Subject: Small crane for setting glass indoors

Hello,

We hire out glazing equipment. Our customers replace heavy panes in occupied buildings, where a normal crane can't enter and six people on suction handles is no longer acceptable. We want a battery-driven mini crane on tracks with a vacuum lifter on its boom. We'd take 150 a year.

It must hold panes of 300 kg and up to 4 m² out to 5 m from the slewing axis, in wind up to 9 m/s. The empty lifter should reach at least 8 m. Panes come upright from racks. The operator must tilt them 50 degrees and swing them 30 degrees each way, and turn them from landscape to portrait. If one vacuum source fails, the pane must stay on. With the lifter off, we also want to hoist 500 kg at 3 m on a rope. We have our own hooks.

Getting in matters as much as lifting. With the lifter taken off, the crane must pass a doorway 700 mm wide and 1.7 m high, and fit a goods lift with a 3.0 m car. Crane and lifter together may weigh 2,500 kg at most. It drives up 15 degree ramps and over finished floors, which it must not mark. When it is set up to lift, it must stand within 5 m by 5 m.

Our depots use 48 V batteries, and drive power should be 12 kW. It has to charge overnight from a 230 V, 16 A socket. Work is intermittent, a few panes an hour, in rain and site dust, from -10 to 40 °C.

Hirers are not crane specialists. The machine must refuse to lift until it stands properly, and an emergency stop must never drop a pane.

We can pay about €90,000 each. Please keep repairs within reach of an ordinary workshop.

Regards,
Fleet purchasing

The designer's answer:

**What the pane and the doorway demand**

Pane and lifter weigh about 300 + 170 = 470 kg, or 4.6 kN. At 5 m that is 23 kN m about the slewing axis, before the boom's own weight. I set the moment limiter at 29 kN m. The machine must do this from a body that passes 700 mm.

**Decisions**

1. **Four folding legs.** Beams that slide out sideways lose: a 0.6 m body would need several stages a side to put a foot 2 m out. Each leg instead swings 45 degrees, unfolds at the knee, slides out 540 mm and is then lowered at the hip. The feet then stand 2.03 m to the side and 2.13 m fore and aft. Sideways, the load tips with 4.6 kN × 2.97 m = 14 kN m. About 1,600 kg of carrier resists with 15.7 kN × 2.03 m = 32 kN m. Stowed, the legs stand upright beside the boom.

2. **Only the hip is powered.** Swing, knee and slide are set by hand with lock pins, which saves twelve cylinders a crane. With the boom over one corner, that foot carries about 25.1/4 + 29/(2 × 2.94) = 11 kN, and nearer 12 at the front, where the battery sits. The 64 mm hip cylinder gives 64 kN × 0.376 m / 2.05 m = 11.8 kN at the foot, enough to raise the unloaded crane. Under load its check valve holds the leg, to 31 MPa or 18 kN.

3. **Five boom sections.** Drawn in, the pads stand 2.8 m from the slewing axis. Each stage adds 1.53 m. Four sections reach 7.4 m and miss the target; five reach 8.9 m. The tubes are hexagonal, 4.76 mm thick, in 450 HB wear steel. The base tube sees about 29 kN m / 286 cm³ = 100 MPa. The hard steel is there for local pad loads: the second section's tail presses up with about 4.6 × 3.84/0.447 = 40 kN.

4. **Two cylinders and ropes extend it.** Four cylinders would not fit inside the smallest tube, which is 96 mm wide inside. Two 60 mm cylinders move sections two and three, and ropes carry four and five along. The load counts three times on the second cylinder, about 18 kN with the sections; it pushes 57 kN.

5. **The boom pivots at its tail.** The raised tail can then slew over the spread legs. One 115 mm luff cylinder has its shortest lever, 298 mm, when the boom is level: 208 kN × 0.298 m = 62 kN m. Load and lifter ask 4.6 × 5.9 = 27 kN m, plus the boom.

6. **The lifter is pinned rigidly to the nose.** Hung from a hook, a pane would turn in the wind and could not be pushed into its frame. Two pins release the lifter for doorways.

7. **Ten pads in two circuits.** At 60 kPa a 200 mm disc pulls 1.9 kN. With friction of 0.5, three pads hold 2.8 kN, less than the pane's 2.94. Five hold 4.7 kN, so either circuit keeps the pane, but at only 1.6 times its weight; building sites ask for twice. The discs must grow to 240 mm, and the lower ones move down 20 mm to keep the lips apart: 5 × 2.7 kN × 0.5 = 6.8 kN, or 2.3 times. That is for an upright pane: tilted down 27 degrees, it asks 1.12 times as much of the pads, which leaves 1.4 times as drawn and 2.06 with the larger discs. The circuits alternate over the frame. The stop button cuts the actuators and leaves the vacuum on.

8. **Tracks that change gauge.** They are 600 mm wide over all for doors and 1,000 mm for driving. Square beams slide in the keel, and one cylinder a side moves each track.

**What each axis needs and has**

| Axis | Needs | Has |
|---|---|---|
| Tracks, 15 degrees | 5.7 kN slope + 2.2 kN rolling | 2 × 800 N m / 0.1 m = 16 kN |
| Gauge | about 9 kN scuffing | 29 kN drawing in |
| Slew | 1.0 kN m at 2 degrees off level + 1.2 kN m wind | 700 N m × 94/17 = 3.9 kN m |
| Tilt | about 1.6 kN m | 1.85 kN m: 28 kN × 0.070 m at the worst end, less friction |
| Swing | about 0.7 kN m at 50 degrees of tilt and 30 of swing, pane 150 mm off centre | 0.85 kN m |
| Rotation | 0.44 kN m, pane 150 mm off centre | 0.6 kN m |
| Winch | 4.9 kN | 840 N m / 0.112 m = 7.5 kN on the top layer |

A 94-tooth ball slewing ring carries the column. Tilt and swing use self-locking screw actuators, and rotation a worm drive.

**Making 150 a year at this price**

- Structure: S355 plate, laser-cut and welded. Castings would need patterns for many shapes at low numbers.
- Boom halves and collars: laser-cut, folded, welded warm along the seams.
- Covers, tank and boxes: S235 sheet, cut and folded. Button screws hold the covers.
- Beams, inner legs and pad frame: sawn hollow section.
- Pins: turned 42CrMo4, zinc plated. Bosses: S355. The 32 and 40 mm pin holes are drilled in line, and the slewing ring's seats ground, after welding.
- Leg and luff cylinders: S355 tube and turned ends, honed after welding. Glands unscrew, so a workshop can change seals.
- Boom pads: acetal, replaceable.
- Suction cups: compression moulded. At 1,500 a year they alone earn a mould.
- Bought: tracks, travel motors, slewing ring, reducer, telescope cylinders, winch, hose reel, valves, pumps, actuators and electronics.

**Oil, current and air**

- A 12 kW motor on 48 V drives a 30 l/min pump at 20 MPa: 10 kW of oil.
- The battery stores 48 V × 130 Ah = 6.2 kWh. A 1.2 kW charger fills it in a little over five hours.
- Oil and signals cross the slewing axis in a rotary union with slip ring. Leg hoses pass close to the swing pins, so they mostly bend.
- A spring reel pays hose out along the boom to spare couplers at the nose.
- The lifter has its own 24 V battery and radio, so it takes no cable from the crane.

**Order of assembly and service**

1. Weld the chassis; fit valves, pump, battery, electrics, tank and covers.
2. Pin on the leg brackets.
3. Fit slewing ring, union, reducer and column.
4. Nest sections four, three and two in the base tube and slide in the fifth last, making each rope's loose end fast through hand holes or mouths. Fit winch and reel, then pin the boom to column and luff cylinder.
5. Add the legs, then slide in the track frames and fit the tracks.
6. Build the lifter aside and pin it on.

For service, the carrier's valves lie under a hatch, side play is set by screws at the boom mouths, and keel pads slide out forward.

**Check against the brief**

- 300 kg at 5 m: met by calculation for tipping, luff and hip forces; leg strength and load chart to be tested.
- Empty reach 8 m: met, 8.9 m level and about 8.6 m at 15 degrees.
- 500 kg at 3 m on the rope: winch met; chart to be tested.
- Doorway: met, about 630 of 700 mm over the leg hoses and 1,522 of 1,700 mm over the lifting eyes.
- Lift car: met, about 2.7 of 3.0 m with the lifter off.
- Mass: not shown yet. The estimate is 2,260 kg against 2,500; the larger discs and the tilt drive have to be added to it, and the crane weighed.
- Standing area: met, about 4.2 by 4.4 m within 5 by 5.
- Ramp: traction met. The front covers clear the ramp's foot by only about 10 mm; that and balance to be tested, once balance has been worked out, above all nose-down with the lifter on.
- Pane movements: swing and rotation met, 35 and 95 degrees each way. Tilt is 60 degrees each way from square to the boom. Raising the boom uses it up: 50 degrees downward is missed above 10 degrees of luff, and above 60 a pane can't hang upright. A worm drive of at least 2 kN m, a quarter over the need, must replace the tilt actuator and turn down by 50 degrees plus the luff, so 65 at the least luff for slewing; its mass, and how far beyond that a pane clears the arm, have to be worked out.
- One vacuum source lost: met at friction 0.5 with the pane centred, but short of the twofold margin. The larger discs reach it only from friction 0.48 up; wet glass and off-centre panes to be tested, and a weaker grip calls for more pad area.
- Wind: slewing torque met; the pads' hold in gusts to be tested.
- 48 V, 12 kW and overnight charging: met for the crane. The lifter's battery has a 24 V socket and needs a separate charger.
- Floors: non-marking tracks met. The feet press at up to 12 kN / 14,100 mm² = 0.85 MPa, so fine floors need boards.
- Refusing to lift: provided, the limiter waits for all four legs to report set. Stop: provided, holding valves keep the pose and the vacuum stays on. Both to be tested.
- Ordinary workshop repairs: met for pins, bushes, seals and pads; missed for the boom tubes, whose hard steel must be welded warm. We must sell finished sections as spares, so that a workshop swaps a damaged tube instead of welding it.
- Rain, dust and temperature: to be tested.
- €90,000: not costed. Hand-set legs, plate weldments, bought drives and a single mould serve it.

**Trade-offs I accept**

- There is no oil cooler, and full power empties the battery in about half an hour. This suits intermittent work only, and how hot the oil gets on a 40 °C day is still to be worked out.
- Slewing needs all legs set and the boom raised 15 degrees.
- Panes lying flat can't be picked up with 65 degrees of tilt.
- The luff rod's screwed end is strong in push, but its 20 mm neck yields at about 111 kN of pull. Full oil pressure could pull 176 kN if the boom were driven down onto an obstacle. The lowering port needs a relief setting well under 13 MPa before release.

The model that follows still lacks the larger discs, the tilt drive and the lowering port's relief. No crane is released without all three; the spare sections can come later.

design.py (build123d, millimetres) builds the pieces and their assembly, and ends with product, the parts list, where each made piece names the folder of its shop programs. Part 1 of 7:

FILE: design.py
"""Tracked mini crane with a ten-pad vacuum manipulator on its boom nose.

The slew axis is z, the boom points to -y, and the crane's left is +x. Side plates are drawn in (y, z), cross plates
in (x, z) and decks in (x, y), each in the coordinates of the link that it is welded into.
"""
import cmath
import math
from functools import cache

from build123d import *


X, Y, Z = Vector(1, 0, 0), Vector(0, 1, 0), Vector(0, 0, 1)
SIDES = (1, -1)  # left, right


def polar(r, angle, centre=(0, 0)):
    return centre[0] + r * math.cos(math.radians(angle)), centre[1] + r * math.sin(math.radians(angle))


def circle_of(count, d, centre=(0, 0), start=0):
    return [polar(d / 2, start + k * 360 / count, centre) for k in range(count)]


def grid(us, vs):
    return [(u, v) for u in us for v in vs]


def four(u, v, centre=(0, 0)):
    return grid((centre[0] - u, centre[0] + u), (centre[1] - v, centre[1] + v))


# ---------------------------------------------------------------- stock and standard sizes
T2, T3, T5, T6, T8, T10, T13, T16, T19, T25 = 1.9, 3.04, 4.76, 6.35, 7.94, 9.53, 12.7, 15.88, 19.05, 25.4
BEND = 4  # inside radius of the covers
CLEAR = {3: 3.4, 5: 5.5, 6: 6.6, 8: 9, 10: 11, 12: 13.5, 16: 17.5, 20: 22}
PITCH = {3: 0.5, 5: 0.8, 6: 1, 8: 1.25, 10: 1.5, 12: 1.75, 16: 2, 20: 2.5}
PIN, LEG_PIN, MAIN_PIN, SWING_PIN = 25, 32, 40, 60
PIN_PLAY, PIN_END_PLAY = 0.08, 0.7
PIN_HOLE, SWING_BORE = PIN + 0.2, SWING_PIN + 0.2  # held in line by a mandrel while they are welded; the other forks are bored to size after welding
FLAG_REACH = {LEG_PIN: 45, MAIN_PIN: 55, SWING_PIN: 58}  # a welded flag and its screw keep each large pin from turning in its fork
FLAG_TURN = {"hip": 90, "ram foot": -70, "knee": -90, "ram eye": 0, "boom foot": 60, "luff eye": 90, "luff foot": 0, "swing": 130}
CLIP = {PIN: (23.9, 1.2, 31), LEG_PIN: (30.3, 1.5, 39), MAIN_PIN: (37.5, 1.75, 48)}  # DIN 471: groove, thickness, outside
BUSH = {PIN: (32, 32), LEG_PIN: (40, 30), MAIN_PIN: (48, 40), SWING_PIN: (70, 50)}  # ISO 4379: outside, length
BOSS, BOSS_RELIEF = {PIN: 50.8, LEG_PIN: 57.15, MAIN_PIN: 76.2, SWING_PIN: 88.9}, 3
BOSS_HOLE = {pin: d + 0.4 for pin, d in BOSS.items()}
HIP_BOSS, KNEE_BOSS, LONG_BOSS, SHORT_BOSS = 93, 75.5, 168, 135
PORT, LARGE_PORT, PORT_PITCH = 14, 18, 1.5  # oil ports take DIN 158 taper studs, which seal in the thread
SENSOR, DOWEL = 12, 10  # IEC 60947-5-2 sensors M12 x 1; ISO 2338 dowels
PANEL_THREAD, PANEL_HOLE = 22, 22.5  # IEC 60947 panel devices
HOSE_HOLE, WIDE_GROMMET = 30, 50
SOLE_GROMMET, FEED_HOLE, BULKHEAD_GROMMETS = (0, -258), (0, -335), grid((-82, 82), (668,))
SUCTION_HOSE, RETURN_HOSE, MAIN_HOSE, MOTOR_HOSE, LEG_HOSE, GAUGE_HOSE = 35, 24, 20, 14, 10, 8  # outside; bores 25, 16, 12.7, 8, 6.3 and 4.8, for 1 m/s in suction, 2.5 in return and 4 to 5 under pressure

# ---------------------------------------------------------------- tracks
TRACK_WIDTH, TRACK_R, TRACK_INNER, TRACK_LINKS, LUG_DEPTH = 180, 125, 100, 38, 10
SPROCKET, IDLER = (-690, TRACK_R), (360, TRACK_R)
TRACK_X, GAUGE_STROKE = 410, 200
FRAME_HALF = 75
FRAME_INNER = FRAME_HALF - T10
FRAME_BACK = FRAME_INNER + T19  # the inner plate is twice as thick as the outer, because the sprocket overhangs it
FRAME_Z = (42, 206)
ROLLER_D, ROLLER_HUB, IDLER_HUB = 80, 57, 69.85
GUIDE_RIBS, TREAD_X = (14, 28), 30  # rollers and idler run on the flat rubber outside the ribs
ROLLERS = [(y, TRACK_R - TRACK_INNER + ROLLER_D / 2) for y in (-520, -290, -60, 170)]
SLIDE_PLAY, YOKE_FRONT, YOKE_HALF, IDLER_RAIL = 0.5, 228, 28, (215, 390, 18)  # the idler's yoke slides between four rails: their front, rear and height
YOKE_INNER = FRAME_INNER - SLIDE_PLAY - T16
YOKE_SCREWS = four(YOKE_INNER + T16 / 2, 15, (0, IDLER[1]))
ROLLER_PACK = dict(bearing=(20, 47, 14), ring=(25, 16), bore=40, collar=25.4, length=120, fork=FRAME_INNER)  # 6204, and the hardened ring that its seal runs on
IDLER_PACK = dict(bearing=(25, 52, 15), ring=(30, 17), bore=46, collar=31.75, length=96, fork=YOKE_INNER)  # NJ 205, likewise
WHEEL_PLAY, WHEEL_SEAL = 0.15, 7  # end play a side; width of the DIN 3760 seals
RECOIL_SPRING, RECOIL_PRELOAD, RECOIL_TRAVEL = (90, 18, 165), 23, 15  # outside, wire, fitted length: it gives at 13 kN, just over the rated drive, and is stopped at 22
RECOIL_Z, SEAT_Y, STOP_TUBE, TENSION_ROD = 152, 97, 50.8, 190  # the track is tensioned by two nuts behind the spring's seat, through the frame's window
TENSION_Y, TIE_BOLTS = SEAT_Y - T19 - RECOIL_SPRING[2], [(41 * s, RECOIL_Z + 34 * s) for s in SIDES]
SPROCKET_TEETH, HUB_D, MOTOR_D = 9, 125, 100
SPROCKET_BOLTS = circle_of(6, 147)
MOTOR_BOLTS = circle_of(6, 135, start=30)
BEAM, BEAM_LENGTH, BEAM_Z, SLEEVE, SLEEVE_STOCK, SLEEVE_HALF = 63.5, 535, 165, 76.2, 5.7, 118
BEAM_Y = {1: (-541, -257), -1: (-459, -175)}
GAUGE_Y = {1: -389, -1: -327}
GAUGE_BORE, GAUGE_TUBE, GAUGE_ROD = 50, 58, 25
GAUGE_EYE, GAUGE_PIN_AT = (44, 22), 24  # both eyes float on upright pins, so that the beams' play does not bend the rod
KEEL_X, KEEL_Y, KEEL_HALF, KEEL_LOW = 90, sum(GAUGE_Y.values()) / 2, 246, 105
FRAME_COVER_AT, FRAME_COVER_SCREWS = (-67, 128), four(33, 12)

# ---------------------------------------------------------------- chassis and power housing
SOLE, DECK = 256, 470
FLOOR, CEILING = SOLE + T25, DECK - T19
DECK_BLEND = 60  # corners of the valves' opening, round which the front legs' thrust passes
CHASSIS_HALF, SPINE_HALF, CHASSIS_FRONT, CHASSIS_REAR = 290, 150, -890, 560
WAIST = 245  # half length of the skirts between the legs
SWING_AT = (245, 350)
LOCK_R, SWING_LOCKS = 65, (0, 45, 80)
LOCK_PIN, LOCK_LENGTH = {"swing": 20, "knee": 25, "slide": 20}, {"swing": 45, "knee": 100, "slide": 85}
LOCK_HOLE = {lock: d + 0.5 for lock, d in LOCK_PIN.items()}
RING_MODULE, RING_TEETH, PINION_TEETH, BACKLASH = 5, 94, 17, 0.3
PINION_AT = (0, RING_MODULE * (RING_TEETH + PINION_TEETH) / 2)
PINION_Z, PINION_WIDTH, PINION_BORE = 289, 50, 45
RING_BORE, RING_RACE, RING_FLANGE = 210, 340, 440
INNER_BOLTS, OUTER_BOLTS, RING_DOWELS = circle_of(18, 250), circle_of(18, 400), circle_of(2, 250, start=10)
FACING, SEAT_HALF = 0.3, RING_RACE / 2 + 5  # both of the ring's seats are ground flat after welding
RING_SEAT, RING_TOP, WELL_R, COVER_R = FLOOR - FACING, 350, 245, 268
RING_SINK, KEY_HOLE = 323, INNER_BOLTS[0]  # the inner ring's screws are sunk, and are tightened again through a plugged hole in the column
REDUCER_BASE, REDUCER_BOLTS, REDUCER_DOWELS = (124, -45, 85), grid((-108, 108), (-25, 60)), grid((-108, 108), (18,))  # from the pinion's axis
DOWEL_SEAT, DOWEL_SLOT = DOWEL + 0.02, 13  # ring and reducer each take one dowel in a hole and the other in a slot
UNION_BOLTS, UNION_TOP_BOLTS, UNION_BUSH = circle_of(4, 90, start=45), [(-40, 0), (40, 0)], 18
REAR_GROMMET, DECK_GROMMET = (0, 450), 36
DECK_GROMMETS = four(235, 195) + [REAR_GROMMET]
DECK_SCREWS = [polar(257, a) for a in (-70, -25, 20, 50)]
SWING_SENSOR_R, SENSOR_GAP = 89, 2
PUMP_AT, PUMP_BOLTS = (0, -735), four(55, 70)
VALVE_AT, VALVE_BOLTS = (0, -362), four(32, 45)
COIL_X, COIL_D, DRIVER, DRIVER_BOLTS = (-36, -12, 12, 36), 20, (92, 30, 32), [(-38, 0), (38, 0)]  # each driver lies between two rows of four coils
CARRIER_BANK, BOOM_BANK = dict(top=70, row=35, drivers=(-48, 48)), dict(top=60, row=27, drivers=(0,))
HATCH, HATCH_SCREWS = (128, -424, -284), grid((-117, 117), (-408, -300))
TANK_Y, TANK_HALF, TANK_TOP, TANK_FLOOR = (-835, -510), 168, 715, DECK + T10  # 21 l at the level glass; the rods take 6.7
TANK_BOLTS, SUCTION_Y, SUCTION_THREAD = grid((-143, 143), (-852, -470)), -560, (36, 2)
FILTER_AT, TANK_PORTS = (-40, -745), grid((120,), (512, 678))  # drain plug and level glass
BAFFLE_Y, BAFFLE_TOP, DIP_Z = -660, 590, 520  # the return pipe and the strainer end 95 under the lowest level, with the baffle between them
CABLE_DROP, PUMP_TERMINALS = -854, (60, 104, -133, -95, 104, 144)  # leads and return hose pass between the tank and the housing
HOUSING_HALF, HOUSING_FRONT, HOUSING_TOP = 185, -1435, 720
HOUSING_INNER = HOUSING_HALF - T3 - T6
HOOD_PATH = [(CHASSIS_FRONT, HOUSING_TOP), (-1310, HOUSING_TOP), (-1332, 590), (HOUSING_FRONT, 505), (HOUSING_FRONT, 468)]
BELLY = [(-1420, SOLE - 12), (-985, 92)]
COVER_SCREWS = [(-930, 680), (-1125, 690), (-1275, 680), (-1365, 495), (-1365, 285), (-1095, 280), (-1160, 280), (-1215, 243), (-1215, 203), (-1127, 402), (-930, 110), (-930, 280), (-930, 480)]
HOOD_SCREWS, LIP_SCREWS = grid((-140, 0, 140), (CHASSIS_FRONT - T13 / 2,)), grid((-150, -40, 60, 80, 145, 165), (479,))
FRONT_SPLIT = 40
FRONT_SCREWS = {-1: grid((-160, 15), (282, 445)) + grid((-150, -103), (354,)), 1: grid((65, 160), (282, 445)) + [(112, 282)]}
INLET_AT, ISOLATOR_AT, COVER_EARTH = (-10, 335), (-120, 400), (-85, 305)
KEY_AT, STOP_AT = (-135, 80), (110, 80)  # across, and down the hood's upper face
DISPLAY_AT, DISPLAY_BOLTS = (-30, -1010), four(70, 30)
AERIAL_AT = (-20, -1150)
BATTERY_AT, BATTERY_BOLTS = (0, -1100), four(130, 130)
CHARGER_AT, CHARGER_BOLTS, EARTH_AT = (0, -1322), [(-110, 0), (110, 0)], (60, -1400)
TRAY_Z, TRAY_Y, TRAY_FLANGE = 590, (-1232, -906), 48  # a channel between the housing's frames, which ends short of the battery's posts
TRAY_HALF, TRAY_SCREWS = HOUSING_INNER - 0.3, grid((-920, -1127), (622,))
TRAY_UNITS = {"Motor controller": (85, -1020), "Contactor": (110, -1180), "Converter": (10, -1183), "Radio receiver": (-100, -1180)}
BATTERY_HIGH, BATTERY_POSTS, POST, BOOT_REACH = 300, grid((-60, 60), (-170,)), (20, 12), 34
UNIT_BOLTS = [(-22, 0), (22, 0)]
BOARD, BOARD_HOLES, STANDOFF = (130, 90, 1.6), four(60, 40), 12
TRAY_BOARD = (-85, -1020)
PLUGS = {"supply": (-46, -37), "bus 0": (12, 36), "bus 1": (38, 36)} | {f"out {k}": (14 * k - 28, -37) for k in range(6)} | {f"in {k}": (12 * k - 46, 36) for k in range(4)}

# ---------------------------------------------------------------- legs, from the swing axis outward
HIP, KNEE, RAM_FOOT, RAM_EYE = (470, 302), (310, 1220), (160, 575), (140, 1450)
HIP_RANGE, KNEE_LOCKS, KNEE_LOCK_R = 90, (-30, 5, 40), 160
KNEE_RANGE, WORK_HIP, SHIN_LEAN = 110, 63.4, 5  # the crane lifts on legs that are unfolded fully and drawn right out; at WORK_HIP their feet meet level ground
BRACKET_IN, THIGH_IN, SHIN_IN = 47, 38.3, 29.6
BRACKET_BLEND, THIGH_BLEND, SHIN_BLEND = 40, 60, 200  # inside corners at the roots of both horns and of the shin's cheek
EAR_Z, EAR_NECK, BRACKET_RIB = (285, 434), 36, ((215, 292), (296, 405))
INNER_LEG, SHIN_OFFSET = (57.15, 88.9, T8), 188
SHIN_BACK, SHIN_FRONT = SHIN_OFFSET - INNER_LEG[1] / 2 - 0.6, SHIN_OFFSET + INNER_LEG[1] / 2 + 0.6
SHIN_V, INNER_V, FOOT_V = (-875, -45), (-998, -40), -970  # along the shin, from the knee
SHIN_STRAP, BACK_STRAP_V, HANDLE_V, HANDLE = 60, -570, (-770, -600), (15.875, 45, 30)  # handle: bar, height, bend
KNEE_SENSOR, SLIDE_SENSOR_V, HIP_SENSOR_V = polar(120, 110, KNEE), -480, 480  # the first two switch only at the last hole of knee and slide
THIGH_RIB, SENSOR_BOLTS = ((185, 1380), (386, 1380)), [(-42, 0), (42, 0)]
SLIDE_LOCK_V, SLIDE_STOP_V, SLIDE_STEP, SLIDE_STEPS = -780, -170, 180, 3
SLIDE_RANGE = SLIDE_STEP * SLIDE_STEPS
STOP_BAR, CHEEK_EDGE = 19.05, 25
FOOT, FOOT_DROP, FOOT_RANGE = (110, 130), 55, [-93.7, 103.7]
THIGH_WEBS = {"back": ((430, 400), (322, 990)), "front": ((440, 930), (480, 380)), "cap": ((180, 1488), (335, 1508))}

# ---------------------------------------------------------------- cylinders
LEG_RAM = dict(bore=64, tube=76.2, head=88.9, rod=38.1, pin=LEG_PIN, thread=72, port=PORT, way=8, ease=0.5, stroke=590, speed=42, length=math.dist(RAM_FOOT, RAM_EYE))
BOOM_FOOT, LUFF_FOOT = (900, 1010), (-98, 582)  # the raised boom's tail slews over the spread legs
LUFF_EYE = polar(400, 171, BOOM_FOOT)
LUFF_RAM = dict(bore=115, tube=133.35, head=152.4, rod=50.8, pin=MAIN_PIN, thread=125, port=LARGE_PORT, way=12, ease=0.25, stroke=504, speed=46, length=math.dist(LUFF_FOOT, LUFF_EYE))
CAP, SPIGOT, PISTON, ROD_SEAT, RAM_HEAD, HEAD_SOCKET, GLAND_IN, GLAND_COLLAR, ROD_STUB = 34, 6, 45, 33, 72, 12, 50, 10, 20
CHAMBER, METAL_GAP, LEAD_IN, SEAL_PRESS = 2, 0.6, (0.5, 2), 0.7  # the head's bore over the barrel's; the guide strips keep iron off steel
PISTON_SEAL, ROD_SEAL, WIPER, GUIDE_STRIP = (5.5, 4.2), (4, 6.3), (4, 5), (2.5, 9.7)  # depth and width of the grooves: ISO 7425-1, 5597, 6195 and 10766
PISTON_GROOVES, GLAND_GROOVES = dict(seal=20.4, strips=(3, 32.3), ring=37), dict(ring=-43, strip=-34, seal=-12, wiper=3)
GLAND_PITCH, ROD_THREAD, PISTON_THREAD, CORD = 2, 24, 20, 3
CAP_PORT, PISTON_HOLE, ROD_TAP, RING_GROOVE = 16, 20.5, 37, (2.45, 4)
GUARD, GUARD_PAD, GUARD_SCREWS, DEAD_STROKE = (185, 565), (56, 44), grid((18,), (528, 550)), 3
WORKING_PRESSURE, RELIEF_PRESSURE, LUFF_HOLDING_PRESSURE, LEG_HOLDING_PRESSURE = 20, 21, 28, 31  # MPa

# ---------------------------------------------------------------- column and boom
HUB_TUBE, HUB_TOP, COLUMN_IN = 304.8, 530, 68
VALVE_BOX_AT, VALVE_BOX_TILT, VALVE_BOX = (320, 638), 16, (215, 100, 120)
COVER_HINGES = grid((-62, 62), (96,))
BANK_BOLTS, BANK_COVER_BOLTS = grid((-60, 60), (-22,)), [(-60, 0), (60, 0)]
COLUMN_HOSE_HOLE, CROSSING, DISC_GROMMETS = (140, 672), (575, 858), grid((-112,), (24, -24))
BANK_ROWS, COVER_NOTCH = (13, 36), 60  # of the ports in the boom valve bank's ends
BOOM_HALF, BOOM_TOP, BOOM_BOTTOM, BOOM_FLAT, BOOM_CORNER = 85, 1450, 1160, 48, 17
BOOM_STEP, ROOF_STEP, ROPE_GAP, STAGE, RUN_OUT, LUFF_RANGE = 8, 10, 4.8, 1530, 300, 78
SLANT, SLANT_Z, COLLAR_PLAY = 120, (1245, 1388), 0.2
BOOM_TAIL, BULKHEAD_PITCH = 930, 52
REAR = [BOOM_TAIL, *(y - RUN_OUT for y in (BOOM_TAIL - BULKHEAD_PITCH, BOOM_TAIL - 2 * BULKHEAD_PITCH, 804, 580))]
MOUTH = [-1090, *(y - RUN_OUT for y in (-1170, -1250, -1330, -1400))]
COLLARS = [150, 80, 80, 80]
PAD, PAD_CORNER, PAD_SPIGOT, PAD_PITCH, PAD_FROM_TAIL = (100, 20), 4, 12, 34, 55
CORNER_PAD, CORNER_FROM_TAIL, CORNER_PEGS, CORNER_PLAY = 120, 65, 33, 0.2  # they bear in the bends of the section outside, so that its roof is not bent; the pegs' distance from the wall
CORNER_LEG, CORNER_LIP, CORNER_BLEND = (9, 3.5), (1.9, 8.5), 5  # the leg's reach past the pegs and thickness; the lip's past the wall and depth
SIDE_PAD, SHIM, SIDE_PAD_Z = 2, 0.76, 1262  # each tail is shimmed to suit the tube that it runs in: 0.5 of play a side with one shim, 1.2 with none
SIDE_BUTTON, SIDE_PLAY, SIDE_SCREW = 24, 0.15, (16, 20)  # at each mouth, four screws set the side play from outside
SIDE_BUTTONS = ((-44, 1288), (40, 32))  # from the mouth: the lower one's height, and the upper one's depth under the next section's roof
SPIGOT_PRESS, SPIGOT_DEPTH, SPIGOT_LEAD = PAD_SPIGOT + 0.09, 4.6, 0.6
HAND_HOLE, BOOM_HATCH_SCREWS = (180, 310, 1305, 1385, 25), grid((165, 325), (1320, 1370))  # in the left walls, in line when the first stage is run out by RUN_OUT
OWN_HOLES = {1: (440, 550, 1280, 1370, 25), 4: (172, 217, 1342, 1378, 12)}  # at the second cylinder's pipes, and at the nut that sets the fifth section's rope
KEEL_PAD, KEEL_WIDTHS, KEEPER, KEEPER_SCREW_X = 60, (66, 66, 47, 47), 16, 14  # flat pads on the collars' floors, each behind a keeper bar
BUTTON, BUTTON_X, BUTTON_Y, BUTTON_SET = 16, 18, 26, 12  # the screws' heads stand clear of their lock nuts, to take up wear
ROPE_LOOP, LOOP_WINDOW = (44, 1066), (28, 1080, 1112)  # half width and bottom; half width, bottom and top
TELE_Z, TELE_BORE, TELE_TUBE, TELE_ROD, TELE_BOLTS = (1238, 1331), 60, 68, 35, four(25, 25)
TELE_BLOCKS, BARREL_GUIDE = (30, 100), 74
LARGE, SMALL = dict(pitch=112, rim=122, width=15, bush=15, rope=7), dict(pitch=90, rim=98, width=13, bush=10, rope=6)  # sheaves
SHEAVE_BORE, SHEAVE_PLAY, KEEPER_PIN = 28, 0.2, 8
TERMINALS = {7: (10, 13, 40), 6: (8, 11, 30)}  # rope: thread, swage, and how far the stud reaches past the anchor's face
TERMINAL, SPARE_THREAD, ROPE_STOP = 50, 15, (12, 25)
RETURN_AT, RETURN_X = (REAR[3] - 61, 1325), (-42, 44.5)  # on the second cylinder's block, and on the fourth section's wall
RAM_SHEAVE, RAM_SHEAVE_X, TONGUE, GUARD_R, GUARD_HALF = (REAR[2] - 2016, TELE_Z[1]), 17, 9, 62, 26
BRACKET_Y, BRACKET_BOLTS, NOSE_BAR = REAR[1] - 1878, grid((-12, 12), (TELE_Z[0],)), 50
BRIDGE_Y, BRIDGE_Z = REAR[3] - 164, 1370
TOP_SHEAVE, TOP_SHEAVE_X, TOP_ANCHOR_Y = (MOUTH[3] + 28, 1456), 6.7, MOUTH[2] + 66
LUG_IN = TOP_SHEAVE_X + SMALL["width"] / 2 + 0.3
ROPE_ENDS = {  # rope; x of each end, the anchor's face toward the rope, z; the way that the rope leaves along y; the anchor's thickness, or 0 where it is tapped
    "out 4 fixed": (7, (22, -22), REAR[1] - T19, 1285, -1, T19), "out 4": (7, (RAM_SHEAVE_X, -RAM_SHEAVE_X), BRIDGE_Y - T19, 1387, -1, T19),
    "in 4 fixed": (7, (-33,), BRACKET_Y, 1264, 1, T19), "in 4": (7, RETURN_X[:1], BRIDGE_Y, 1381, 1, 0),
    "out 5 fixed": (6, (9, -9), TOP_ANCHOR_Y, 1485, -1, T13),
    "in 5 fixed": (6, (33,), RAM_SHEAVE[0] + 115, 1280, 1, T13), "in 5": (6, (40,), REAR[4] - 45, 1370, 1, T13),
}
TAIL_ROPE_Z = 1408.5
LIFTING_EYE = (63, -160, 1492)
REEL_AT, REEL_X, REEL_COVER, REEL_BOLTS = (125, 1297), (-158, -266), 386, four(95, 25)
SHROUD_ARC = 359.9
REEL_CORE, REEL_RIM, REEL_HOSE, REEL_LAYERS = 220, 420, 12, 8  # stores 7.9 m for 6.12 m of travel
WINCH_AT, WINCH_BOLTS, WINCH_SHAFT, HOIST_ROPE = (718, 1038), circle_of(6, 186), 70, 8
DRUM_CORE, DRUM_RIM, DRUM_HALF, DRUM_FLANGE = 160, 256, 58, 8  # five layers store 43 m, and lie 12 under the flanges' rims
CHEEK_LOBE, RIGHT_LOBE_AT = 108, (742, 1076)
LENGTH_REEL_AT, LEVEL_AT = (-940, 1255), (-400, 1340)
CABLE_LOOP, CABLE_LOOP_AT = (T6, 50, 14, 32), (-80, 1238)  # the length reel's cable runs through them: bar, height, bend and span; from the mouth, and the lower leg's height
NOSE_LOOP, NOSE_LOOP_AT = (T8, 90, 20, 60), (-1775, 1190)
REEL_HOSE_X, COUPLERS = -120, (-108, -142)
GUIDE_Z, GUIDE_X, GUIDE_ROLL, GUIDE_POST = 1350, -165, 30, 65
GUIDES = [(MOUTH[0] + 80, GUIDE_Z), *((MOUTH[k] - 5, GUIDE_Z) for k in (1, 2, 3))]
NOSE_IN, NOSE_TUBE_D = BOOM_HALF - 4 * BOOM_STEP, 38.1
PLUG_BORE = NOSE_TUBE_D - 2 * T6
NOSE_PINS, NOSE_SHEAVE, NOSE_TUBES = [(-1640, 1122), (-1805, 1116)], (-1795, 1028), [(-1692, 1462), (-1852, 1100)]  # the hoist rope is made fast to the lower tube
HOIST_SHEAVE, HOIST_SWITCH = dict(pitch=116, rim=130, width=20, rope=HOIST_ROPE), (-1800, 1230)
NOSE_COVER = ((-1722, 1412), (-1895, 1255))
NOSE_BLEND = 35  # throat of the nose plates, under the last collar

# ---------------------------------------------------------------- vacuum head
ADAPTOR_Y, ADAPTOR_HALF, ADAPTOR_Z = -1952, 90, (986, 1287)
ADAPTOR_BOLTS = grid((-65, 65), (1032, 1132, 1232))
CHEEK_IN = NOSE_IN + T8 + 0.5
ARM, ARM_Z, ARM_Y = 76.2, 900, (-2590, -1815)
ARM_TOP = ARM_Z + ARM / 2
FOOT_PLATE_Y, FOOT_PLATE_HALF, FOOT_BOLTS = (-2320, -2110), 65, grid((-51, 51), (-2300, -2215, -2130))
GUSSET, STRUT = 274, 31.75
STRUT_HALF = GUSSET / math.sqrt(2) + STRUT / 2
BOX_HALF, BOX_Y, BOX_STEP, BOX_Z = 215, (-2012, -1380), -1802, (770, ARM_TOP)
GASKET, GASKET_GAP, BOX_DRAINS = 3, 2, grid((-195, 195), (-1400,))
LEFT_DEVICES = {"Power-fail alarm": (-1600, 885), "Aerial": (-1690, 895)}
LID_SCREWS = grid((-196, 196), (-1975, -1700, -1420))
PANEL_Y, PANEL_Z = (-1640, -1385), (778, 930)
PANEL_SCREWS, PANEL_FACE = grid((-1628, -1397), (790, 918)), -BOX_HALF - T13 - T6
PANEL_WINDOW = (PANEL_Y[0] + 24, PANEL_Y[1] - 24, PANEL_Z[0] + 12, PANEL_Z[1] - 26)
PANEL = {"Ready lamp": (-1428, 878), "Alarm lamp": (-1468, 878), "Stop button": (-1432, 820), "Battery meter": (-1528, 882), "Key switch": (-1510, 810), "Charging socket": (-1585, 860)}
GAUGES = [(-1698, 822), (-1759, 822)]
BOX_UNITS = {"Head battery": [(90, -1480)], "Actuator driver": [(-140, -1710)], "Vacuum pump": [(98, -1635), (98, -1735)], "Vacuum valve": [(-45, -1670), (-45, -1745)], "Radio receiver": [(-70, -1565)], "Fuse block": [(15, -1598)]}
BOX_BOARD, RESERVOIRS = (-75, -1450), [(-120, -1910), (120, -1910)]
BOX_GROMMETS, BOX_GROMMET = [(x, 912) for x in (60, 85, 160, 183)], 16
TILT_AT, TILT_ARM, TILT_ANCHOR = (-2650, ARM_Z), 155, (-1900, 790)
TILT_EYE = (TILT_AT[0], TILT_AT[1] - TILT_ARM)
WRIST_Y, WRIST_Z, WRIST_ARM, WRIST_ANCHOR = -2790, 965, 135, -2360
FORK_IN = 29
WRIST_PLATE_Y, ROTATOR, FRAME_Z_AXIS = -2850, 58, 955
ROTATOR_BOLTS, ROTOR_BOLTS = four(45, 60), four(40, 40)
JUNCTION_Z, FILTER_Z = 1105, 1195
CROSS, CROSS_HALF, UPRIGHT, UPRIGHT_WALL, UPRIGHT_Z, SLEEVE_WALL = 44.45, 670, 38.1, 3, (528, 1372), 2.8
CROSS_SLEEVE, PAD_SLEEVE, SLEEVE_LENGTH = 50.8, 44.45, (110, 70)
CROSS_Y = WRIST_PLATE_Y - T13 - ROTATOR - T13 - CROSS / 2
UPRIGHT_Y = CROSS_Y - CROSS_SLEEVE / 2 - UPRIGHT / 2
UPRIGHTS, STUBS, STUB_Z = (-520, -200, 200, 520), (-372, 372), (845, 985)
PAD_LEVELS, MIDDLE_PAD = (645, 1169), 892
PADS = grid(UPRIGHTS, PAD_LEVELS) + grid(STUBS, (MIDDLE_PAD,))
END_STOP, SPARE_HOLES = 25, (737, 1227, 1297)
UPRIGHT_STOPS = (UPRIGHT_Z[0] + END_STOP, UPRIGHT_Z[1] - END_STOP)
PAD_D, DISC_D, DISC, DISC_HUB, PAD_PORT = 240, 200, 8, 14, polar(62, 217.5)
STEM, STEM_FOOT, PAD_STROKE, PAD_GUIDE, SPRING = 16, 8, 6, 22, (30, 3, 40)  # spring: outside, wire, fitted length
MANIFOLDS, TAPS, TAP_ROW = (-95, 95), (-36, -18, 0, 18, 36), -12


# ================================================================ sketching and modelling aids
def lobe(centre, r):
    """A round end in an outline: the edge wraps round this circle."""
    return (*centre, r, "lobe")


def outline(corners):
    """A face through sharp corners (u, v), rounded corners (u, v, r) and lobes."""
    at = [complex(*c[:2]) for c in corners]
    after = lambda items: items[1:] + items[:1]
    hand = math.copysign(1, sum((a.conjugate() * b).imag for a, b in zip(at, after(at))))
    wrap = [hand * c[2] if len(c) == 4 else 0 for c in corners]
    ways = [cmath.rect(1, cmath.phase(b - a) + math.asin((p - q) / abs(b - a))) for a, b, p, q in zip(at, after(at), wrap, after(wrap))]
    bends = []
    for corner, centre, r, way_in, way_out in zip(corners, at, wrap, ways[-1:] + ways[:-1], ways):
        trim = corner[2] * math.tan(abs(cmath.phase(way_out / way_in)) / 2) if len(corner) == 3 else 0
        bends.append([Vector(p.real, p.imag) for p in (centre - way_in * (trim + 1j * r), way_in, centre + way_out * (trim - 1j * r))])
    edges = []
    for (start, way, end), following in zip(bends, after(bends)):
        if (end - start).length > 1e-6:
            edges.append(Edge.make_tangent_arc(start, way, end))
        edges.append(Edge.make_line(end, following[0]))
    face = Face(Wire(edges))
    return face if face.normal_at().Z > 0 else -face


def rect(u0, u1, v0, v1, r=0):
    return [(u, v, r) for u, v in ((u0, v0), (u1, v0), (u1, v1), (u0, v1))]


def around(centre, w, h, r=0):
    return rect(centre[0] - w / 2, centre[0] + w / 2, centre[1] - h / 2, centre[1] + h / 2, r)


def mirrored(half):
    return half + [(-c[0], *c[1:]) for c in reversed(half)]


def shifted(points, by):
    return [(u + by[0], v + by[1]) for u, v in points]


def bent(path, t, r=BEND):
    """The section of a sheet that lies to the left of path, with inside radius r."""
    at = [complex(*p) for p in path]
    ways = [(b - a) / abs(b - a) for a, b in zip(at, at[1:])]
    near, far = [], []
    for p, a, b in zip(at, ways[:1] + ways, ways + ways[-1:]):
        turn = cmath.phase(b / a) if a != b else 0
        q = p + 1j * t * (a + b) / abs(a + b) / math.cos(turn / 2)
        near.append((p.real, p.imag, (r + t * (turn > 0)) * bool(turn)))
        far.append((q.real, q.imag, (r + t * (turn < 0)) * bool(turn)))
    return outline(near + far[::-1])


def plate(t, shape, holes=None, windows=()):
    """Cut plate on z = 0. shape: corners, a face, or a disc's diameter; holes: {diameter: places}."""
    face = lambda s: s if isinstance(s, Face) else outline(s)
    with BuildPart() as part:
        with BuildSketch():
            Circle(shape / 2) if isinstance(shape, (int, float)) else add(face(shape))
            for window in windows:
                add(face(window), mode=Mode.SUBTRACT)
            for d, places in (holes or {}).items():
                with Locations(*places):
                    Circle(d / 2, mode=Mode.SUBTRACT)
        extrude(amount=t)
    return part.part


def strip(t, width, ends, holes=None):
    """A web between two side plates, as long as its ends lie apart."""
    return plate(t, rect(-width / 2, width / 2, 0, math.dist(*ends)), holes)


def rod(start, way, length, d):
    return Solid.make_cylinder(d / 2, length, Plane(origin=start, z_dir=way))


def block(x0, x1, y0, y1, z0, z1, r=0):
    return Solid.extrude(Pos(0, 0, z0) * outline(rect(x0, x1, y0, y1, r)), (0, 0, z1 - z0))


def drills(places, d, z0, z1, frame=Location()):
    return [frame * rod((u, v, z0), Z, z1 - z0, d) for u, v in places]


def turned(profile, holes=()):
    """A piece revolved about z from (diameter, z) points, less its cross holes."""
    with BuildPart() as part:
        with BuildSketch(Plane.XZ):
            add(outline([(d / 2, z) for d, z in profile]))
        revolve(axis=Axis.Z)
        for hole in holes:
            add(hole, mode=Mode.SUBTRACT)
    return part.part


def tube(d, bore, z0, z1):
    return turned([(bore, z0), (d, z0), (d, z1), (bore, z1)])


def box_tube(w, h, wall, z0, z1, holes=()):
    """Sawn hollow section along z."""
    with BuildPart() as part:
        with BuildSketch(Plane.XY.offset(z0)):
            RectangleRounded(w, h, 1.5 * wall)
            RectangleRounded(w - 2 * wall, h - 2 * wall, 0.5 * wall, mode=Mode.SUBTRACT)
        extrude(amount=z1 - z0)
        for hole in holes:
            add(hole, mode=Mode.SUBTRACT)
    return part.part


def folded(plane, path, t, length, cuts=(), r=BEND):
    """Sheet folded along path, which is drawn on plane, less its holes and notches."""
    with BuildPart() as part:
        with BuildSketch(plane):
            add(bent(path, t, r))
        extrude(amount=length)
        for cut in cuts:
            add(cut, mode=Mode.SUBTRACT)
    return part.part


def unit(shapes, hollows=()):
    """The outside of a bought unit."""
    with BuildPart() as part:
        add(list(shapes))
        if hollows:
            add(list(hollows), mode=Mode.SUBTRACT)
    return part.part


def hexagon(across, z0, z1):
    return Solid.extrude(Pos(0, 0, z0) * outline(circle_of(6, across / math.cos(math.pi / 6))), (0, 0, z1 - z0))


def gear(module, teeth, start):
    """Involute spur teeth of 20 degrees, with a tooth at the angle start."""
    pitch, pressure = module * teeth / 2, math.radians(20)
    base, root, tip = pitch * math.cos(pressure), pitch - 1.25 * module, pitch + module
    involute = lambda a: math.tan(a) - a
    half = lambda r: math.degrees((math.pi * module / 2 - BACKLASH) / (2 * pitch) + involute(pressure) - involute(math.acos(min(base / r, 1))))
    low = max(base, root)
    radii = [low + (tip - low) * f for f in (0, 0.15, 0.4, 0.7, 1)]
    edges = []
    for k in range(teeth):
        middle, step = start + k * 360 / teeth, 360 / teeth
        flanks = [[Vector(*polar(r, middle + s * half(r))) for r in radii] for s in (-1, 1)]
        feet = [polar(root, middle - half(low)), polar(root, middle + half(low)), polar(root, middle + step - half(low))]
        edges += [Edge.make_spline(flanks[0]), Edge.make_three_point_arc(flanks[0][-1], polar(tip, middle), flanks[1][-1]), Edge.make_spline(flanks[1]),
                  Edge.make_three_point_arc(feet[1], polar(root, middle + step / 2), feet[2])]
        if low > root:
            edges += [Edge.make_line(feet[0], flanks[0][0]), Edge.make_line(flanks[1][0], feet[1])]
    return Face(Wire(edges))


# ---------------------------------------------------------------- places
def level(z):
    return Pos(0, 0, z)


def side(x):
    """A plate drawn in (y, z), from x toward +x."""
    return Location(Plane.YZ.offset(x))


def sides(x, t):
    return [side(x), side(-x - t)]


def across(y):
    """A plate drawn in (x, z), from y toward -y."""
    return Location(Plane.XZ.offset(-y))


def along(origin, way, x=None):
    return Location(Plane(origin=origin, x_dir=x or (Y * Vector(way).X if abs(Vector(way).X) > 0.99 else X), z_dir=way))


def web(ends):
    """A strip from one (y, z) to another, its thickness to the left of that way."""
    (y0, z0), (y1, z1) = ends
    return along((0, y0, z0), (0, z0 - z1, y1 - y0))


def crosswise(at, x=0, way=1):
    """On the cross axis through (y, z), pointing to way."""
    return along((x, *at), X * way)


def aimed(foot, eye):
    """On the line from one (y, z) to another."""
    return along((0, *foot), (0, eye[0] - foot[0], eye[1] - foot[1]))


def on(frame, places, z=0):
    """Things that stand on a plate's upper face, z above its frame."""
    return [frame * Pos(u, v, z) for u, v in places]


def under(frame, places, z=0):
    return [at * Rot(180, 0, 0) for at in on(frame, places, z)]


def each(frames, places):
    return [frame * at for frame in frames for at in places]


def ends_of(frames, length):
    """At both ends of things centred on their frames, pointing outward."""
    return each(frames, [level(length / 2), Rot(180, 0, 0) * level(length / 2)])


# ================================================================ standard parts
HEX_HEAD = {6: (10, 4), 8: (13, 5.3), 10: (16, 6.4), 12: (18, 7.5), 16: (24, 10)}
CAP_HEAD = {5: (8.5, 4), 6: (10, 5), 8: (13, 6), 10: (16, 8), 12: (18, 10), 16: (24, 14), 20: (30, 17)}
BUTTON_HEAD = {3: (5.6, 2.4, 2), 5: (9.5, 2.75, 3), 6: (10.5, 3.3, 4), 8: (14, 4.4, 5), 10: (17.5, 5.5, 6)}


@cache
def make_screw(name):
    standard, size = name.split(" M")
    d, length = map(int, size.split("x"))
    shank = rod((0, 0, 0), -Z, length, d)
    if standard == "ISO4017":
        return unit([shank, hexagon(HEX_HEAD[d][0], 0, HEX_HEAD[d][1])])
    if standard == "ISO4762":
        return unit([shank, rod((0, 0, 0), Z, d, CAP_HEAD[d][0])], [hexagon(CAP_HEAD[d][1], d / 2, d)])
    head, high, key = BUTTON_HEAD[d]
    return unit([shank, turned([(0, 0), (head, 0), (head, 0.15 * high), (0.8 * head, 0.65 * high), (0.45 * head, high), (0, high)])], [hexagon(key, high / 2, high)])


def make_circlip(pin):
    groove, t, outside = CLIP[pin]
    return unit([tube(outside, groove, 0, t)], [block(0, outside, -2, 2, 0, t)])


NUT = {"ISO4032 M5": (8, 4.7), "ISO4032 M6": (10, 5.2), "ISO7040 M6": (10, 5.2), "ISO4032 M8": (13, 6.8), "ISO4032 M10": (16, 8.4), "ISO4032 M16": (24, 14.8), "ISO4035 M16": (24, 8)}


@cache
def make_nut(name):
    (across, high), d = NUT[name], int(name.split(" M")[1])
    insert = [turned([(0, high), (0.94 * across, high), (0.8 * across, high + 0.3 * d), (0, high + 0.3 * d)])] * name.startswith("ISO7040")
    return unit([hexagon(across, 0, high), *insert], drills([(0, 0)], d, 0, 2 * d))


def make_bush(pin):
    return tube(BUSH[pin][0], pin, -BUSH[pin][1], 0)


def make_o_ring(bore, cord):
    with BuildPart() as ring:
        Torus((bore + cord) / 2, cord / 2)
    return ring.part


def bearing_inner(pack, rim):
    bore, _, w = pack["bearing"]
    return tube(rim, bore, 0, w)


def bearing_outer(pack, bore, shoulder):
    _, d, w = pack["bearing"]
    return turned([(bore, 0.3), (shoulder, 0.3), (shoulder, 0), (d, 0), (d, w), (shoulder, w), (shoulder, w - 0.3), (bore, w - 0.3)])


def make_bearing_inner():
    return bearing_inner(ROLLER_PACK, 28.6)


def make_bearing_outer():
    return bearing_outer(ROLLER_PACK, 29, 39)


def make_idler_bearing_inner():
    return bearing_inner(IDLER_PACK, 34.6)


def make_idler_bearing_outer():
    return bearing_outer(IDLER_PACK, 35, 44)


def make_seal_ring(pack):
    """It keeps the bearing's inner ring off the fork, and so locates the wheel."""
    d, length = pack["ring"]
    return tube(d, pack["bearing"][0], 0, length)


def make_wheel_seal(pack):
    """Free shape, with its closed face at z = 0."""
    d, lip = pack["bearing"][1], pack["ring"][0] - 0.8
    return turned([(lip + 3, 0), (d, 0), (d, -WHEEL_SEAL), (d - 4, -WHEEL_SEAL), (d - 4, -2), (lip + 6, -2), (lip + 6, -6), (lip + 2, -6), (lip, -4.5)])


def make_set_screw(d, length):
    return unit([rod((0, 0, 0), -Z, length, d)], [hexagon(d / 2, -0.39 * length, 0)])


def make_grommet(hole, wall):
    """Push-in rubber bush; its collar stands on z = 0."""
    return turned([(hole - 4, -wall), (hole, -wall), (hole, 0), (hole + 5, 0), (hole + 4, 2.5), (hole - 2, 2.5), (hole - 4, 1.5)])


def make_dowel(d, length):
    return tube(d, 0, 0, length)


def make_standoff():
    return tube(4.2, 3, 0, STANDOFF)


# ---------------------------------------------------------------- pins and bosses
def pin(d, grip):
    """Headed pin about z = 0, with a DIN 471 groove just past the grip."""
    groove, t, _ = CLIP[d]
    shank, top, seat = d - PIN_PLAY, grip / 2, -grip / 2 - PIN_END_PLAY
    tip = seat - t - 2 - (d - groove)
    return turned([(0, top + 4), (d + 4, top + 4), (d + 6, top + 3), (d + 6, top), (shank, top), (shank, seat), (groove, seat), (groove, seat - t - 0.1),
                   (shank, seat - t - 0.1), (shank, tip + 1), (shank - 2, tip), (0, tip)])


GRIPS = {  # pin: diameter, width of what it passes through
    "Hip pin": (LEG_PIN, 2 * (BRACKET_IN + T8)), "Knee pin": (LEG_PIN, 2 * (THIGH_IN + T8)), "Foot pin": (PIN, 2 * (FORK_IN + T10)),
    "Wrist pin": (PIN, 2 * (BRACKET_IN + T8)), "Anchor pin": (PIN, ARM + 2 * T8),
    "Adaptor pin": (PIN, 2 * (CHEEK_IN + T13)), "Nose pin": (PIN, 2 * (NOSE_IN + T8)), "Sheave pin": (PIN, 2 * (LUG_IN + T8)),
    "Swing pin": (SWING_PIN, DECK - SOLE), "Boom pin": (MAIN_PIN, 2 * (BOOM_HALF + T13)), "Luff pin": (MAIN_PIN, 2 * (COLUMN_IN + T16)),
}


def make_hip_pin():
    return pin(*GRIPS["Hip pin"])


def make_knee_pin():
    return pin(*GRIPS["Knee pin"])


def make_foot_pin():
    return pin(*GRIPS["Foot pin"])


def make_wrist_pin():
    return pin(*GRIPS["Wrist pin"])


def make_anchor_pin():
    return pin(*GRIPS["Anchor pin"])


def make_adaptor_pin():
    return pin(*GRIPS["Adaptor pin"])


def make_nose_pin():
    return pin(*GRIPS["Nose pin"])


def make_sheave_pin():
    return pin(*GRIPS["Sheave pin"])


def make_swing_pin():
    """It hangs by its head and flag, and ends inside the sole plate, clear of the track."""
    d, grip = GRIPS["Swing pin"]
    shank, top = d - PIN_PLAY, grip / 2
    return turned([(0, top + 4), (d + 4, top + 4), (d + 6, top + 3), (d + 6, top), (shank, top), (shank, 2 - top), (shank - 2, 1 - top), (0, 1 - top)])


def make_boom_pin():
    return pin(*GRIPS["Boom pin"])


def make_luff_pin():
    return pin(*GRIPS["Luff pin"])


def flag(d):
    tail = (FLAG_REACH[d], 0)
    return plate(T5, [lobe((0, 0), d / 2 + 10), lobe(tail, 11)], {d + 6.3: [(0, 0)], CLEAR[8]: [tail]})


def flag_screw(d, name, at):
    return polar(FLAG_REACH[d], FLAG_TURN[name], at)


def make_leg_flag():
    return flag(LEG_PIN)


def make_main_flag():
    return flag(MAIN_PIN)


def make_swing_flag():
    return flag(SWING_PIN)


def boss(d, length):
    """Weld-in boss about z = 0, with an H7 seat and a shoulder for a bush at each end."""
    seat, deep = BUSH[d]
    half = [(d + BOSS_RELIEF, length / 2 - deep), (seat, length / 2 - deep), (seat, length / 2 - 0.8), (seat + 1.6, length / 2), (BOSS[d], length / 2)]
    return turned(half + [(a, -z) for a, z in reversed(half)])


def make_hip_boss():
    return boss(LEG_PIN, HIP_BOSS)


def make_knee_boss():
    return boss(LEG_PIN, KNEE_BOSS)


def make_wrist_boss():
    return boss(PIN, HIP_BOSS)


def make_swing_boss():
    return boss(SWING_PIN, LONG_BOSS)


def make_long_boss():
    return boss(MAIN_PIN, LONG_BOSS)


def make_short_boss():
    return boss(MAIN_PIN, SHORT_BOSS)


# ================================================================ tracks
def track_stations(count, r, phase=0):
    """Frames at even steps round the track at radius r, z outward, starting at the front of the sprocket."""
    run, arc = IDLER[0] - SPROCKET[0], math.pi * TRACK_INNER
    frames = []
    for k in range(count):
        s = ((k + phase) * 2 * (run + arc) / count + arc / 2) % (2 * (run + arc))
        rear, s = divmod(s, run + arc)
        angle = 90 + 180 * rear + math.degrees(min(s, arc) / TRACK_INNER)
        y, z = polar(r, angle, IDLER if rear else SPROCKET)
        frames.append(along((0, y + max(s - arc, 0) * (-1 if rear else 1), z), (0, *polar(1, angle))))
    return frames


def make_track():
    """Rubber track 180 x 72 x 38: staggered cleats outside, drive pockets between two guide ribs inside."""
    loop = lambda r: outline([lobe(SPROCKET, r), lobe(IDLER, r)])
    with BuildPart() as track:
        with BuildSketch(Plane.YZ):
            add(loop(TRACK_R))
            add(loop(TRACK_INNER), mode=Mode.SUBTRACT)
        extrude(amount=TRACK_WIDTH / 2, both=True)
        with BuildSketch(Plane.YZ.offset(GUIDE_RIBS[0]), Plane.YZ.offset(-GUIDE_RIBS[1])):
            add(loop(TRACK_INNER + 1))
            add(loop(TRACK_INNER - 10), mode=Mode.SUBTRACT)
        extrude(amount=GUIDE_RIBS[1] - GUIDE_RIBS[0])
        with BuildSketch(Plane.YZ):
            add(loop(TRACK_R + 1))
            add(loop(TRACK_R - 6), mode=Mode.SUBTRACT)
        extrude(amount=7, both=True, mode=Mode.SUBTRACT)
        for s in SIDES:
            groove = Pos(s * 51, 0, 0) * Rot(0, 0, s * 8) * block(-47, 47, -8, 8, -LUG_DEPTH, 2)
            add([at * groove for at in track_stations(2 * TRACK_LINKS, TRACK_R, 0.3 + s / 4)], mode=Mode.SUBTRACT)
        add([at * block(-11, 11, -21, 21, -5, 12) for at in track_stations(TRACK_LINKS, TRACK_INNER)], mode=Mode.SUBTRACT)
    return track.part


def make_outer_frame_plate():
    low, top = FRAME_Z
    shape = [(-576, low, 10), (385, low, 40), (425, 125, 40), (385, top, 40), (-576, top, 10)]
    return plate(T10, shape, {CLEAR[10]: ROLLERS, 6: shifted(FRAME_COVER_SCREWS, FRAME_COVER_AT)}, [rect(95, 148, 105, 185, 12), around(FRAME_COVER_AT, 46, 30, 10)])


def make_frame_cover():
    """Over the hole through which the frame is washed out."""
    return plate(T2, around((0, 0), 82, 42, 5), {CLEAR[6]: FRAME_COVER_SCREWS})


def inner_plate(s):
    """Its own two beams are welded in; those of the other track pass through when the gauge is narrowed."""
    low, top = FRAME_Z
    shape = [(385, low, 40), (425, 125, 40), (385, top + 3, 40), lobe(SPROCKET, 84)]
    beams = [around((y, BEAM_Z), BEAM + play, BEAM + play, 5) for owner, play in ((s, 0.4), (-s, 3)) for y in BEAM_Y[owner]]
    return plate(T19, shape, {CLEAR[10]: ROLLERS + shifted(MOTOR_BOLTS, SPROCKET), MOTOR_D + 0.4: [SPROCKET], GAUGE_TUBE + 6: [(GAUGE_Y[s], BEAM_Z)]}, beams)


def make_left_frame_plate():
    return inner_plate(1)


def make_right_frame_plate():
    return inner_plate(-1)


def make_frame_top():
    """The pin of the gauge cylinder's rod is dropped in through one of the holes."""
    return plate(T6, rect(-FRAME_INNER, FRAME_INNER, -570, 250), {34: [(s * (FRAME_INNER - GAUGE_PIN_AT), GAUGE_Y[s]) for s in SIDES]})


def make_gauge_beam():
    return box_tube(BEAM, BEAM, T8, 0, BEAM_LENGTH)


def make_gauge_lug():
    r = GAUGE_EYE[0] / 2
    return plate(T8, [(0, r + 4), (0, -r - 4), lobe((GAUGE_PIN_AT, 0), r)], {PIN_HOLE: [(GAUGE_PIN_AT, 0)]})

def spring_plate(play, holes):
    return plate(T19, rect(play - FRAME_INNER, FRAME_INNER - play, RECOIL_Z - RECOIL_SPRING[0] / 2 - 3, FRAME_Z[1] - T6 - play), holes)


def make_tension_plate():
    return spring_plate(0, {12: TIE_BOLTS})


def make_spring_seat():
    """It slides on the two bolts that keep the spring preloaded."""
    return spring_plate(1, {CLEAR[12]: TIE_BOLTS, CLEAR[16]: [(0, RECOIL_Z)]})


def make_stop_tube():
    """Centres the recoil spring, and stops its seat before the coils meet."""
    return tube(STOP_TUBE, STOP_TUBE - 2 * T6, 0, RECOIL_SPRING[2] - RECOIL_TRAVEL)


def make_recoil_spring():
    d, wire, fitted = RECOIL_SPRING
    return tube(d, d - 2 * wire, 0, fitted)


def make_idler_rail():
    front, rear, high = IDLER_RAIL
    return plate(T16, rect(front, rear, -high / 2, high / 2, 3))


def make_yoke_bar():
    """Slide block: it takes the axle's end, which a set screw holds."""
    front, (y, z) = YOKE_FRONT + T19, IDLER
    bar = plate(T16, [(front, z - YOKE_HALF), lobe(IDLER, YOKE_HALF), (front, z + YOKE_HALF)], {IDLER_PACK["bearing"][0]: [IDLER]})
    return unit([bar], [rod((y, z, T16 / 2), X, 2 * YOKE_HALF, 8), *(rod((front, level, T16 / 2), X, 22, 8) for x, level in YOKE_SCREWS if x > 0)])


def make_yoke_bridge():
    half, low, top = YOKE_INNER + T16, IDLER[1] - YOKE_HALF, IDLER[1] + YOKE_HALF
    return plate(T19, mirrored([(half, low), (half, top), (30, top, 10), (18, RECOIL_Z + 22, 10)]), {CLEAR[8]: YOKE_SCREWS, 16: [(0, RECOIL_Z)]})


def bearing_level(pack):
    """Of the bearings' inner faces, from the wheel's middle."""
    return pack["fork"] - WHEEL_PLAY - pack["ring"][1] - pack["bearing"][2]


def wheel_bore(pack):
    """N7 seats for a bearing and its seal at each end; the shoulders touch the outer rings only."""
    end, seat, shoulder = pack["length"] / 2, pack["bearing"][1] - 0.02, bearing_level(pack)
    half = [(seat + 1, end), (seat, end - 0.8), (seat, shoulder), (pack["bore"], shoulder)]
    return half + [(d, -z) for d, z in reversed(half)]


def make_roller():
    end = ROLLER_PACK["length"] / 2
    half = [(ROLLER_D - 3, -end), (ROLLER_D, 1.5 - end), (ROLLER_D, -TREAD_X), (ROLLER_HUB, -TREAD_X)]
    return turned(wheel_bore(ROLLER_PACK) + half + [(d, -z) for d, z in reversed(half)])


def make_idler_hub():
    end = IDLER_PACK["length"] / 2
    return turned(wheel_bore(IDLER_PACK) + [(IDLER_HUB, -end), (IDLER_HUB, end)])


def make_idler_wheel():
    return plate(T16, 2 * TRACK_INNER, {IDLER_HUB + 0.4: [(0, 0)], 30: circle_of(6, 134)})


def axle(pack, end):
    """Two k5 bearing seats against a collar, and beyond each of them the profile end."""
    half = [*end, (pack["bearing"][0], bearing_level(pack)), (pack["collar"], bearing_level(pack))]
    return turned(half + [(d, -z) for d, z in reversed(half)])


def make_roller_axle():
    seat = ROLLER_PACK["bearing"][0]
    return axle(ROLLER_PACK, [(0, FRAME_INNER - 28), (10, FRAME_INNER - 28), (10, FRAME_INNER), (seat - 1.6, FRAME_INNER), (seat, FRAME_INNER - 0.8)])


def make_idler_axle():
    seat, end = IDLER_PACK["bearing"][0], YOKE_INNER + T16 - 0.5
    return axle(IDLER_PACK, [(0, end), (seat - 1.6, end), (seat - 0.04, end - 0.8), (seat - 0.04, YOKE_INNER - 1), (seat, YOKE_INNER - 2)])


def make_sprocket():
    tooth = [(TRACK_INNER, -7.5), (TRACK_INNER + 10, -3.5), (TRACK_INNER + 10, 3.5), (TRACK_INNER, 7.5)]
    edges = []
    for k in range(SPROCKET_TEETH):
        middle, step = 180 + k * 360 / SPROCKET_TEETH, 360 / SPROCKET_TEETH
        corners = [polar(r, middle + a) for r, a in tooth]
        edges += [Edge.make_line(a, b) for a, b in zip(corners, corners[1:])]
        edges.append(Edge.make_three_point_arc(corners[-1], polar(TRACK_INNER, middle + step / 2), polar(TRACK_INNER, middle + step + tooth[0][1])))
    return plate(T19, Face(Wire(edges)), {HUB_D + 0.4: [(0, 0)], CLEAR[8]: SPROCKET_BOLTS})


def make_travel_motor():
    """z runs outward from the middle of the track."""
    z = -FRAME_INNER
    return unit([rod((0, 0, z), Z, 16, 156), rod((0, 0, z), -Z, 85, MOTOR_D), rod((0, 0, z), Z, 110, 90)], drills(MOTOR_BOLTS, 10, z, z + 16))


def make_travel_hub():
    z = -T19 / 2
    body = turned([(90.2, -48), (HUB_D, -48), (HUB_D, z - 14), (164, z - 14), (164, z), (HUB_D, z), (HUB_D, 66), (HUB_D - 12, 72), (0, 72), (0, 45), (90.2, 45)])
    return unit([body], drills(SPROCKET_BOLTS, 8, z - 14, z) + drills([(0, 35), (0, -35)], 14, 69, 72))


GAUGE_BASE = KEEL_X - GAUGE_PIN_AT  # each cylinder is pinned to the far keel plate
GAUGE_REACH = GAUGE_BASE + TRACK_X + FRAME_INNER - GAUGE_PIN_AT
GAUGE_PISTON = (GAUGE_PIN_AT + 12, 30)  # its place when drawn in, and its length


def gauge_eye(z, body, hollows=()):
    d, w = GAUGE_EYE
    return unit([rod((0, -w / 2, z), Y, w, d), *body], [rod((0, -w, z), Y, 2 * w, PIN + 0.4), *hollows])


def make_gauge_cylinder():
    (d, w), end = GAUGE_EYE, GAUGE_REACH - GAUGE_STROKE - GAUGE_PIN_AT
    body = [block(-d / 2, d / 2, -w / 2, w / 2, 0, GAUGE_PIN_AT), rod((0, 0, GAUGE_PIN_AT), Z, end - GAUGE_PIN_AT, GAUGE_TUBE)]
    return gauge_eye(0, body, [rod((0, 0, GAUGE_PISTON[0]), Z, GAUGE_STROKE + GAUGE_PISTON[1], GAUGE_BORE + 0.1), rod((0, 0, GAUGE_PISTON[0]), Z, end, GAUGE_ROD + 0.1)])


def make_gauge_rod():
    z = GAUGE_PISTON[0] + GAUGE_STROKE
    return gauge_eye(GAUGE_REACH, [rod((0, 0, z), Z, GAUGE_PISTON[1], GAUGE_BORE), rod((0, 0, z), Z, GAUGE_REACH - 15 - z, GAUGE_ROD)])


# ================================================================ chassis
LEG_NAMES, CORNERS = ("front left", "front right", "rear left", "rear right"), [(1, -1), (-1, -1), (1, 1), (-1, 1)]
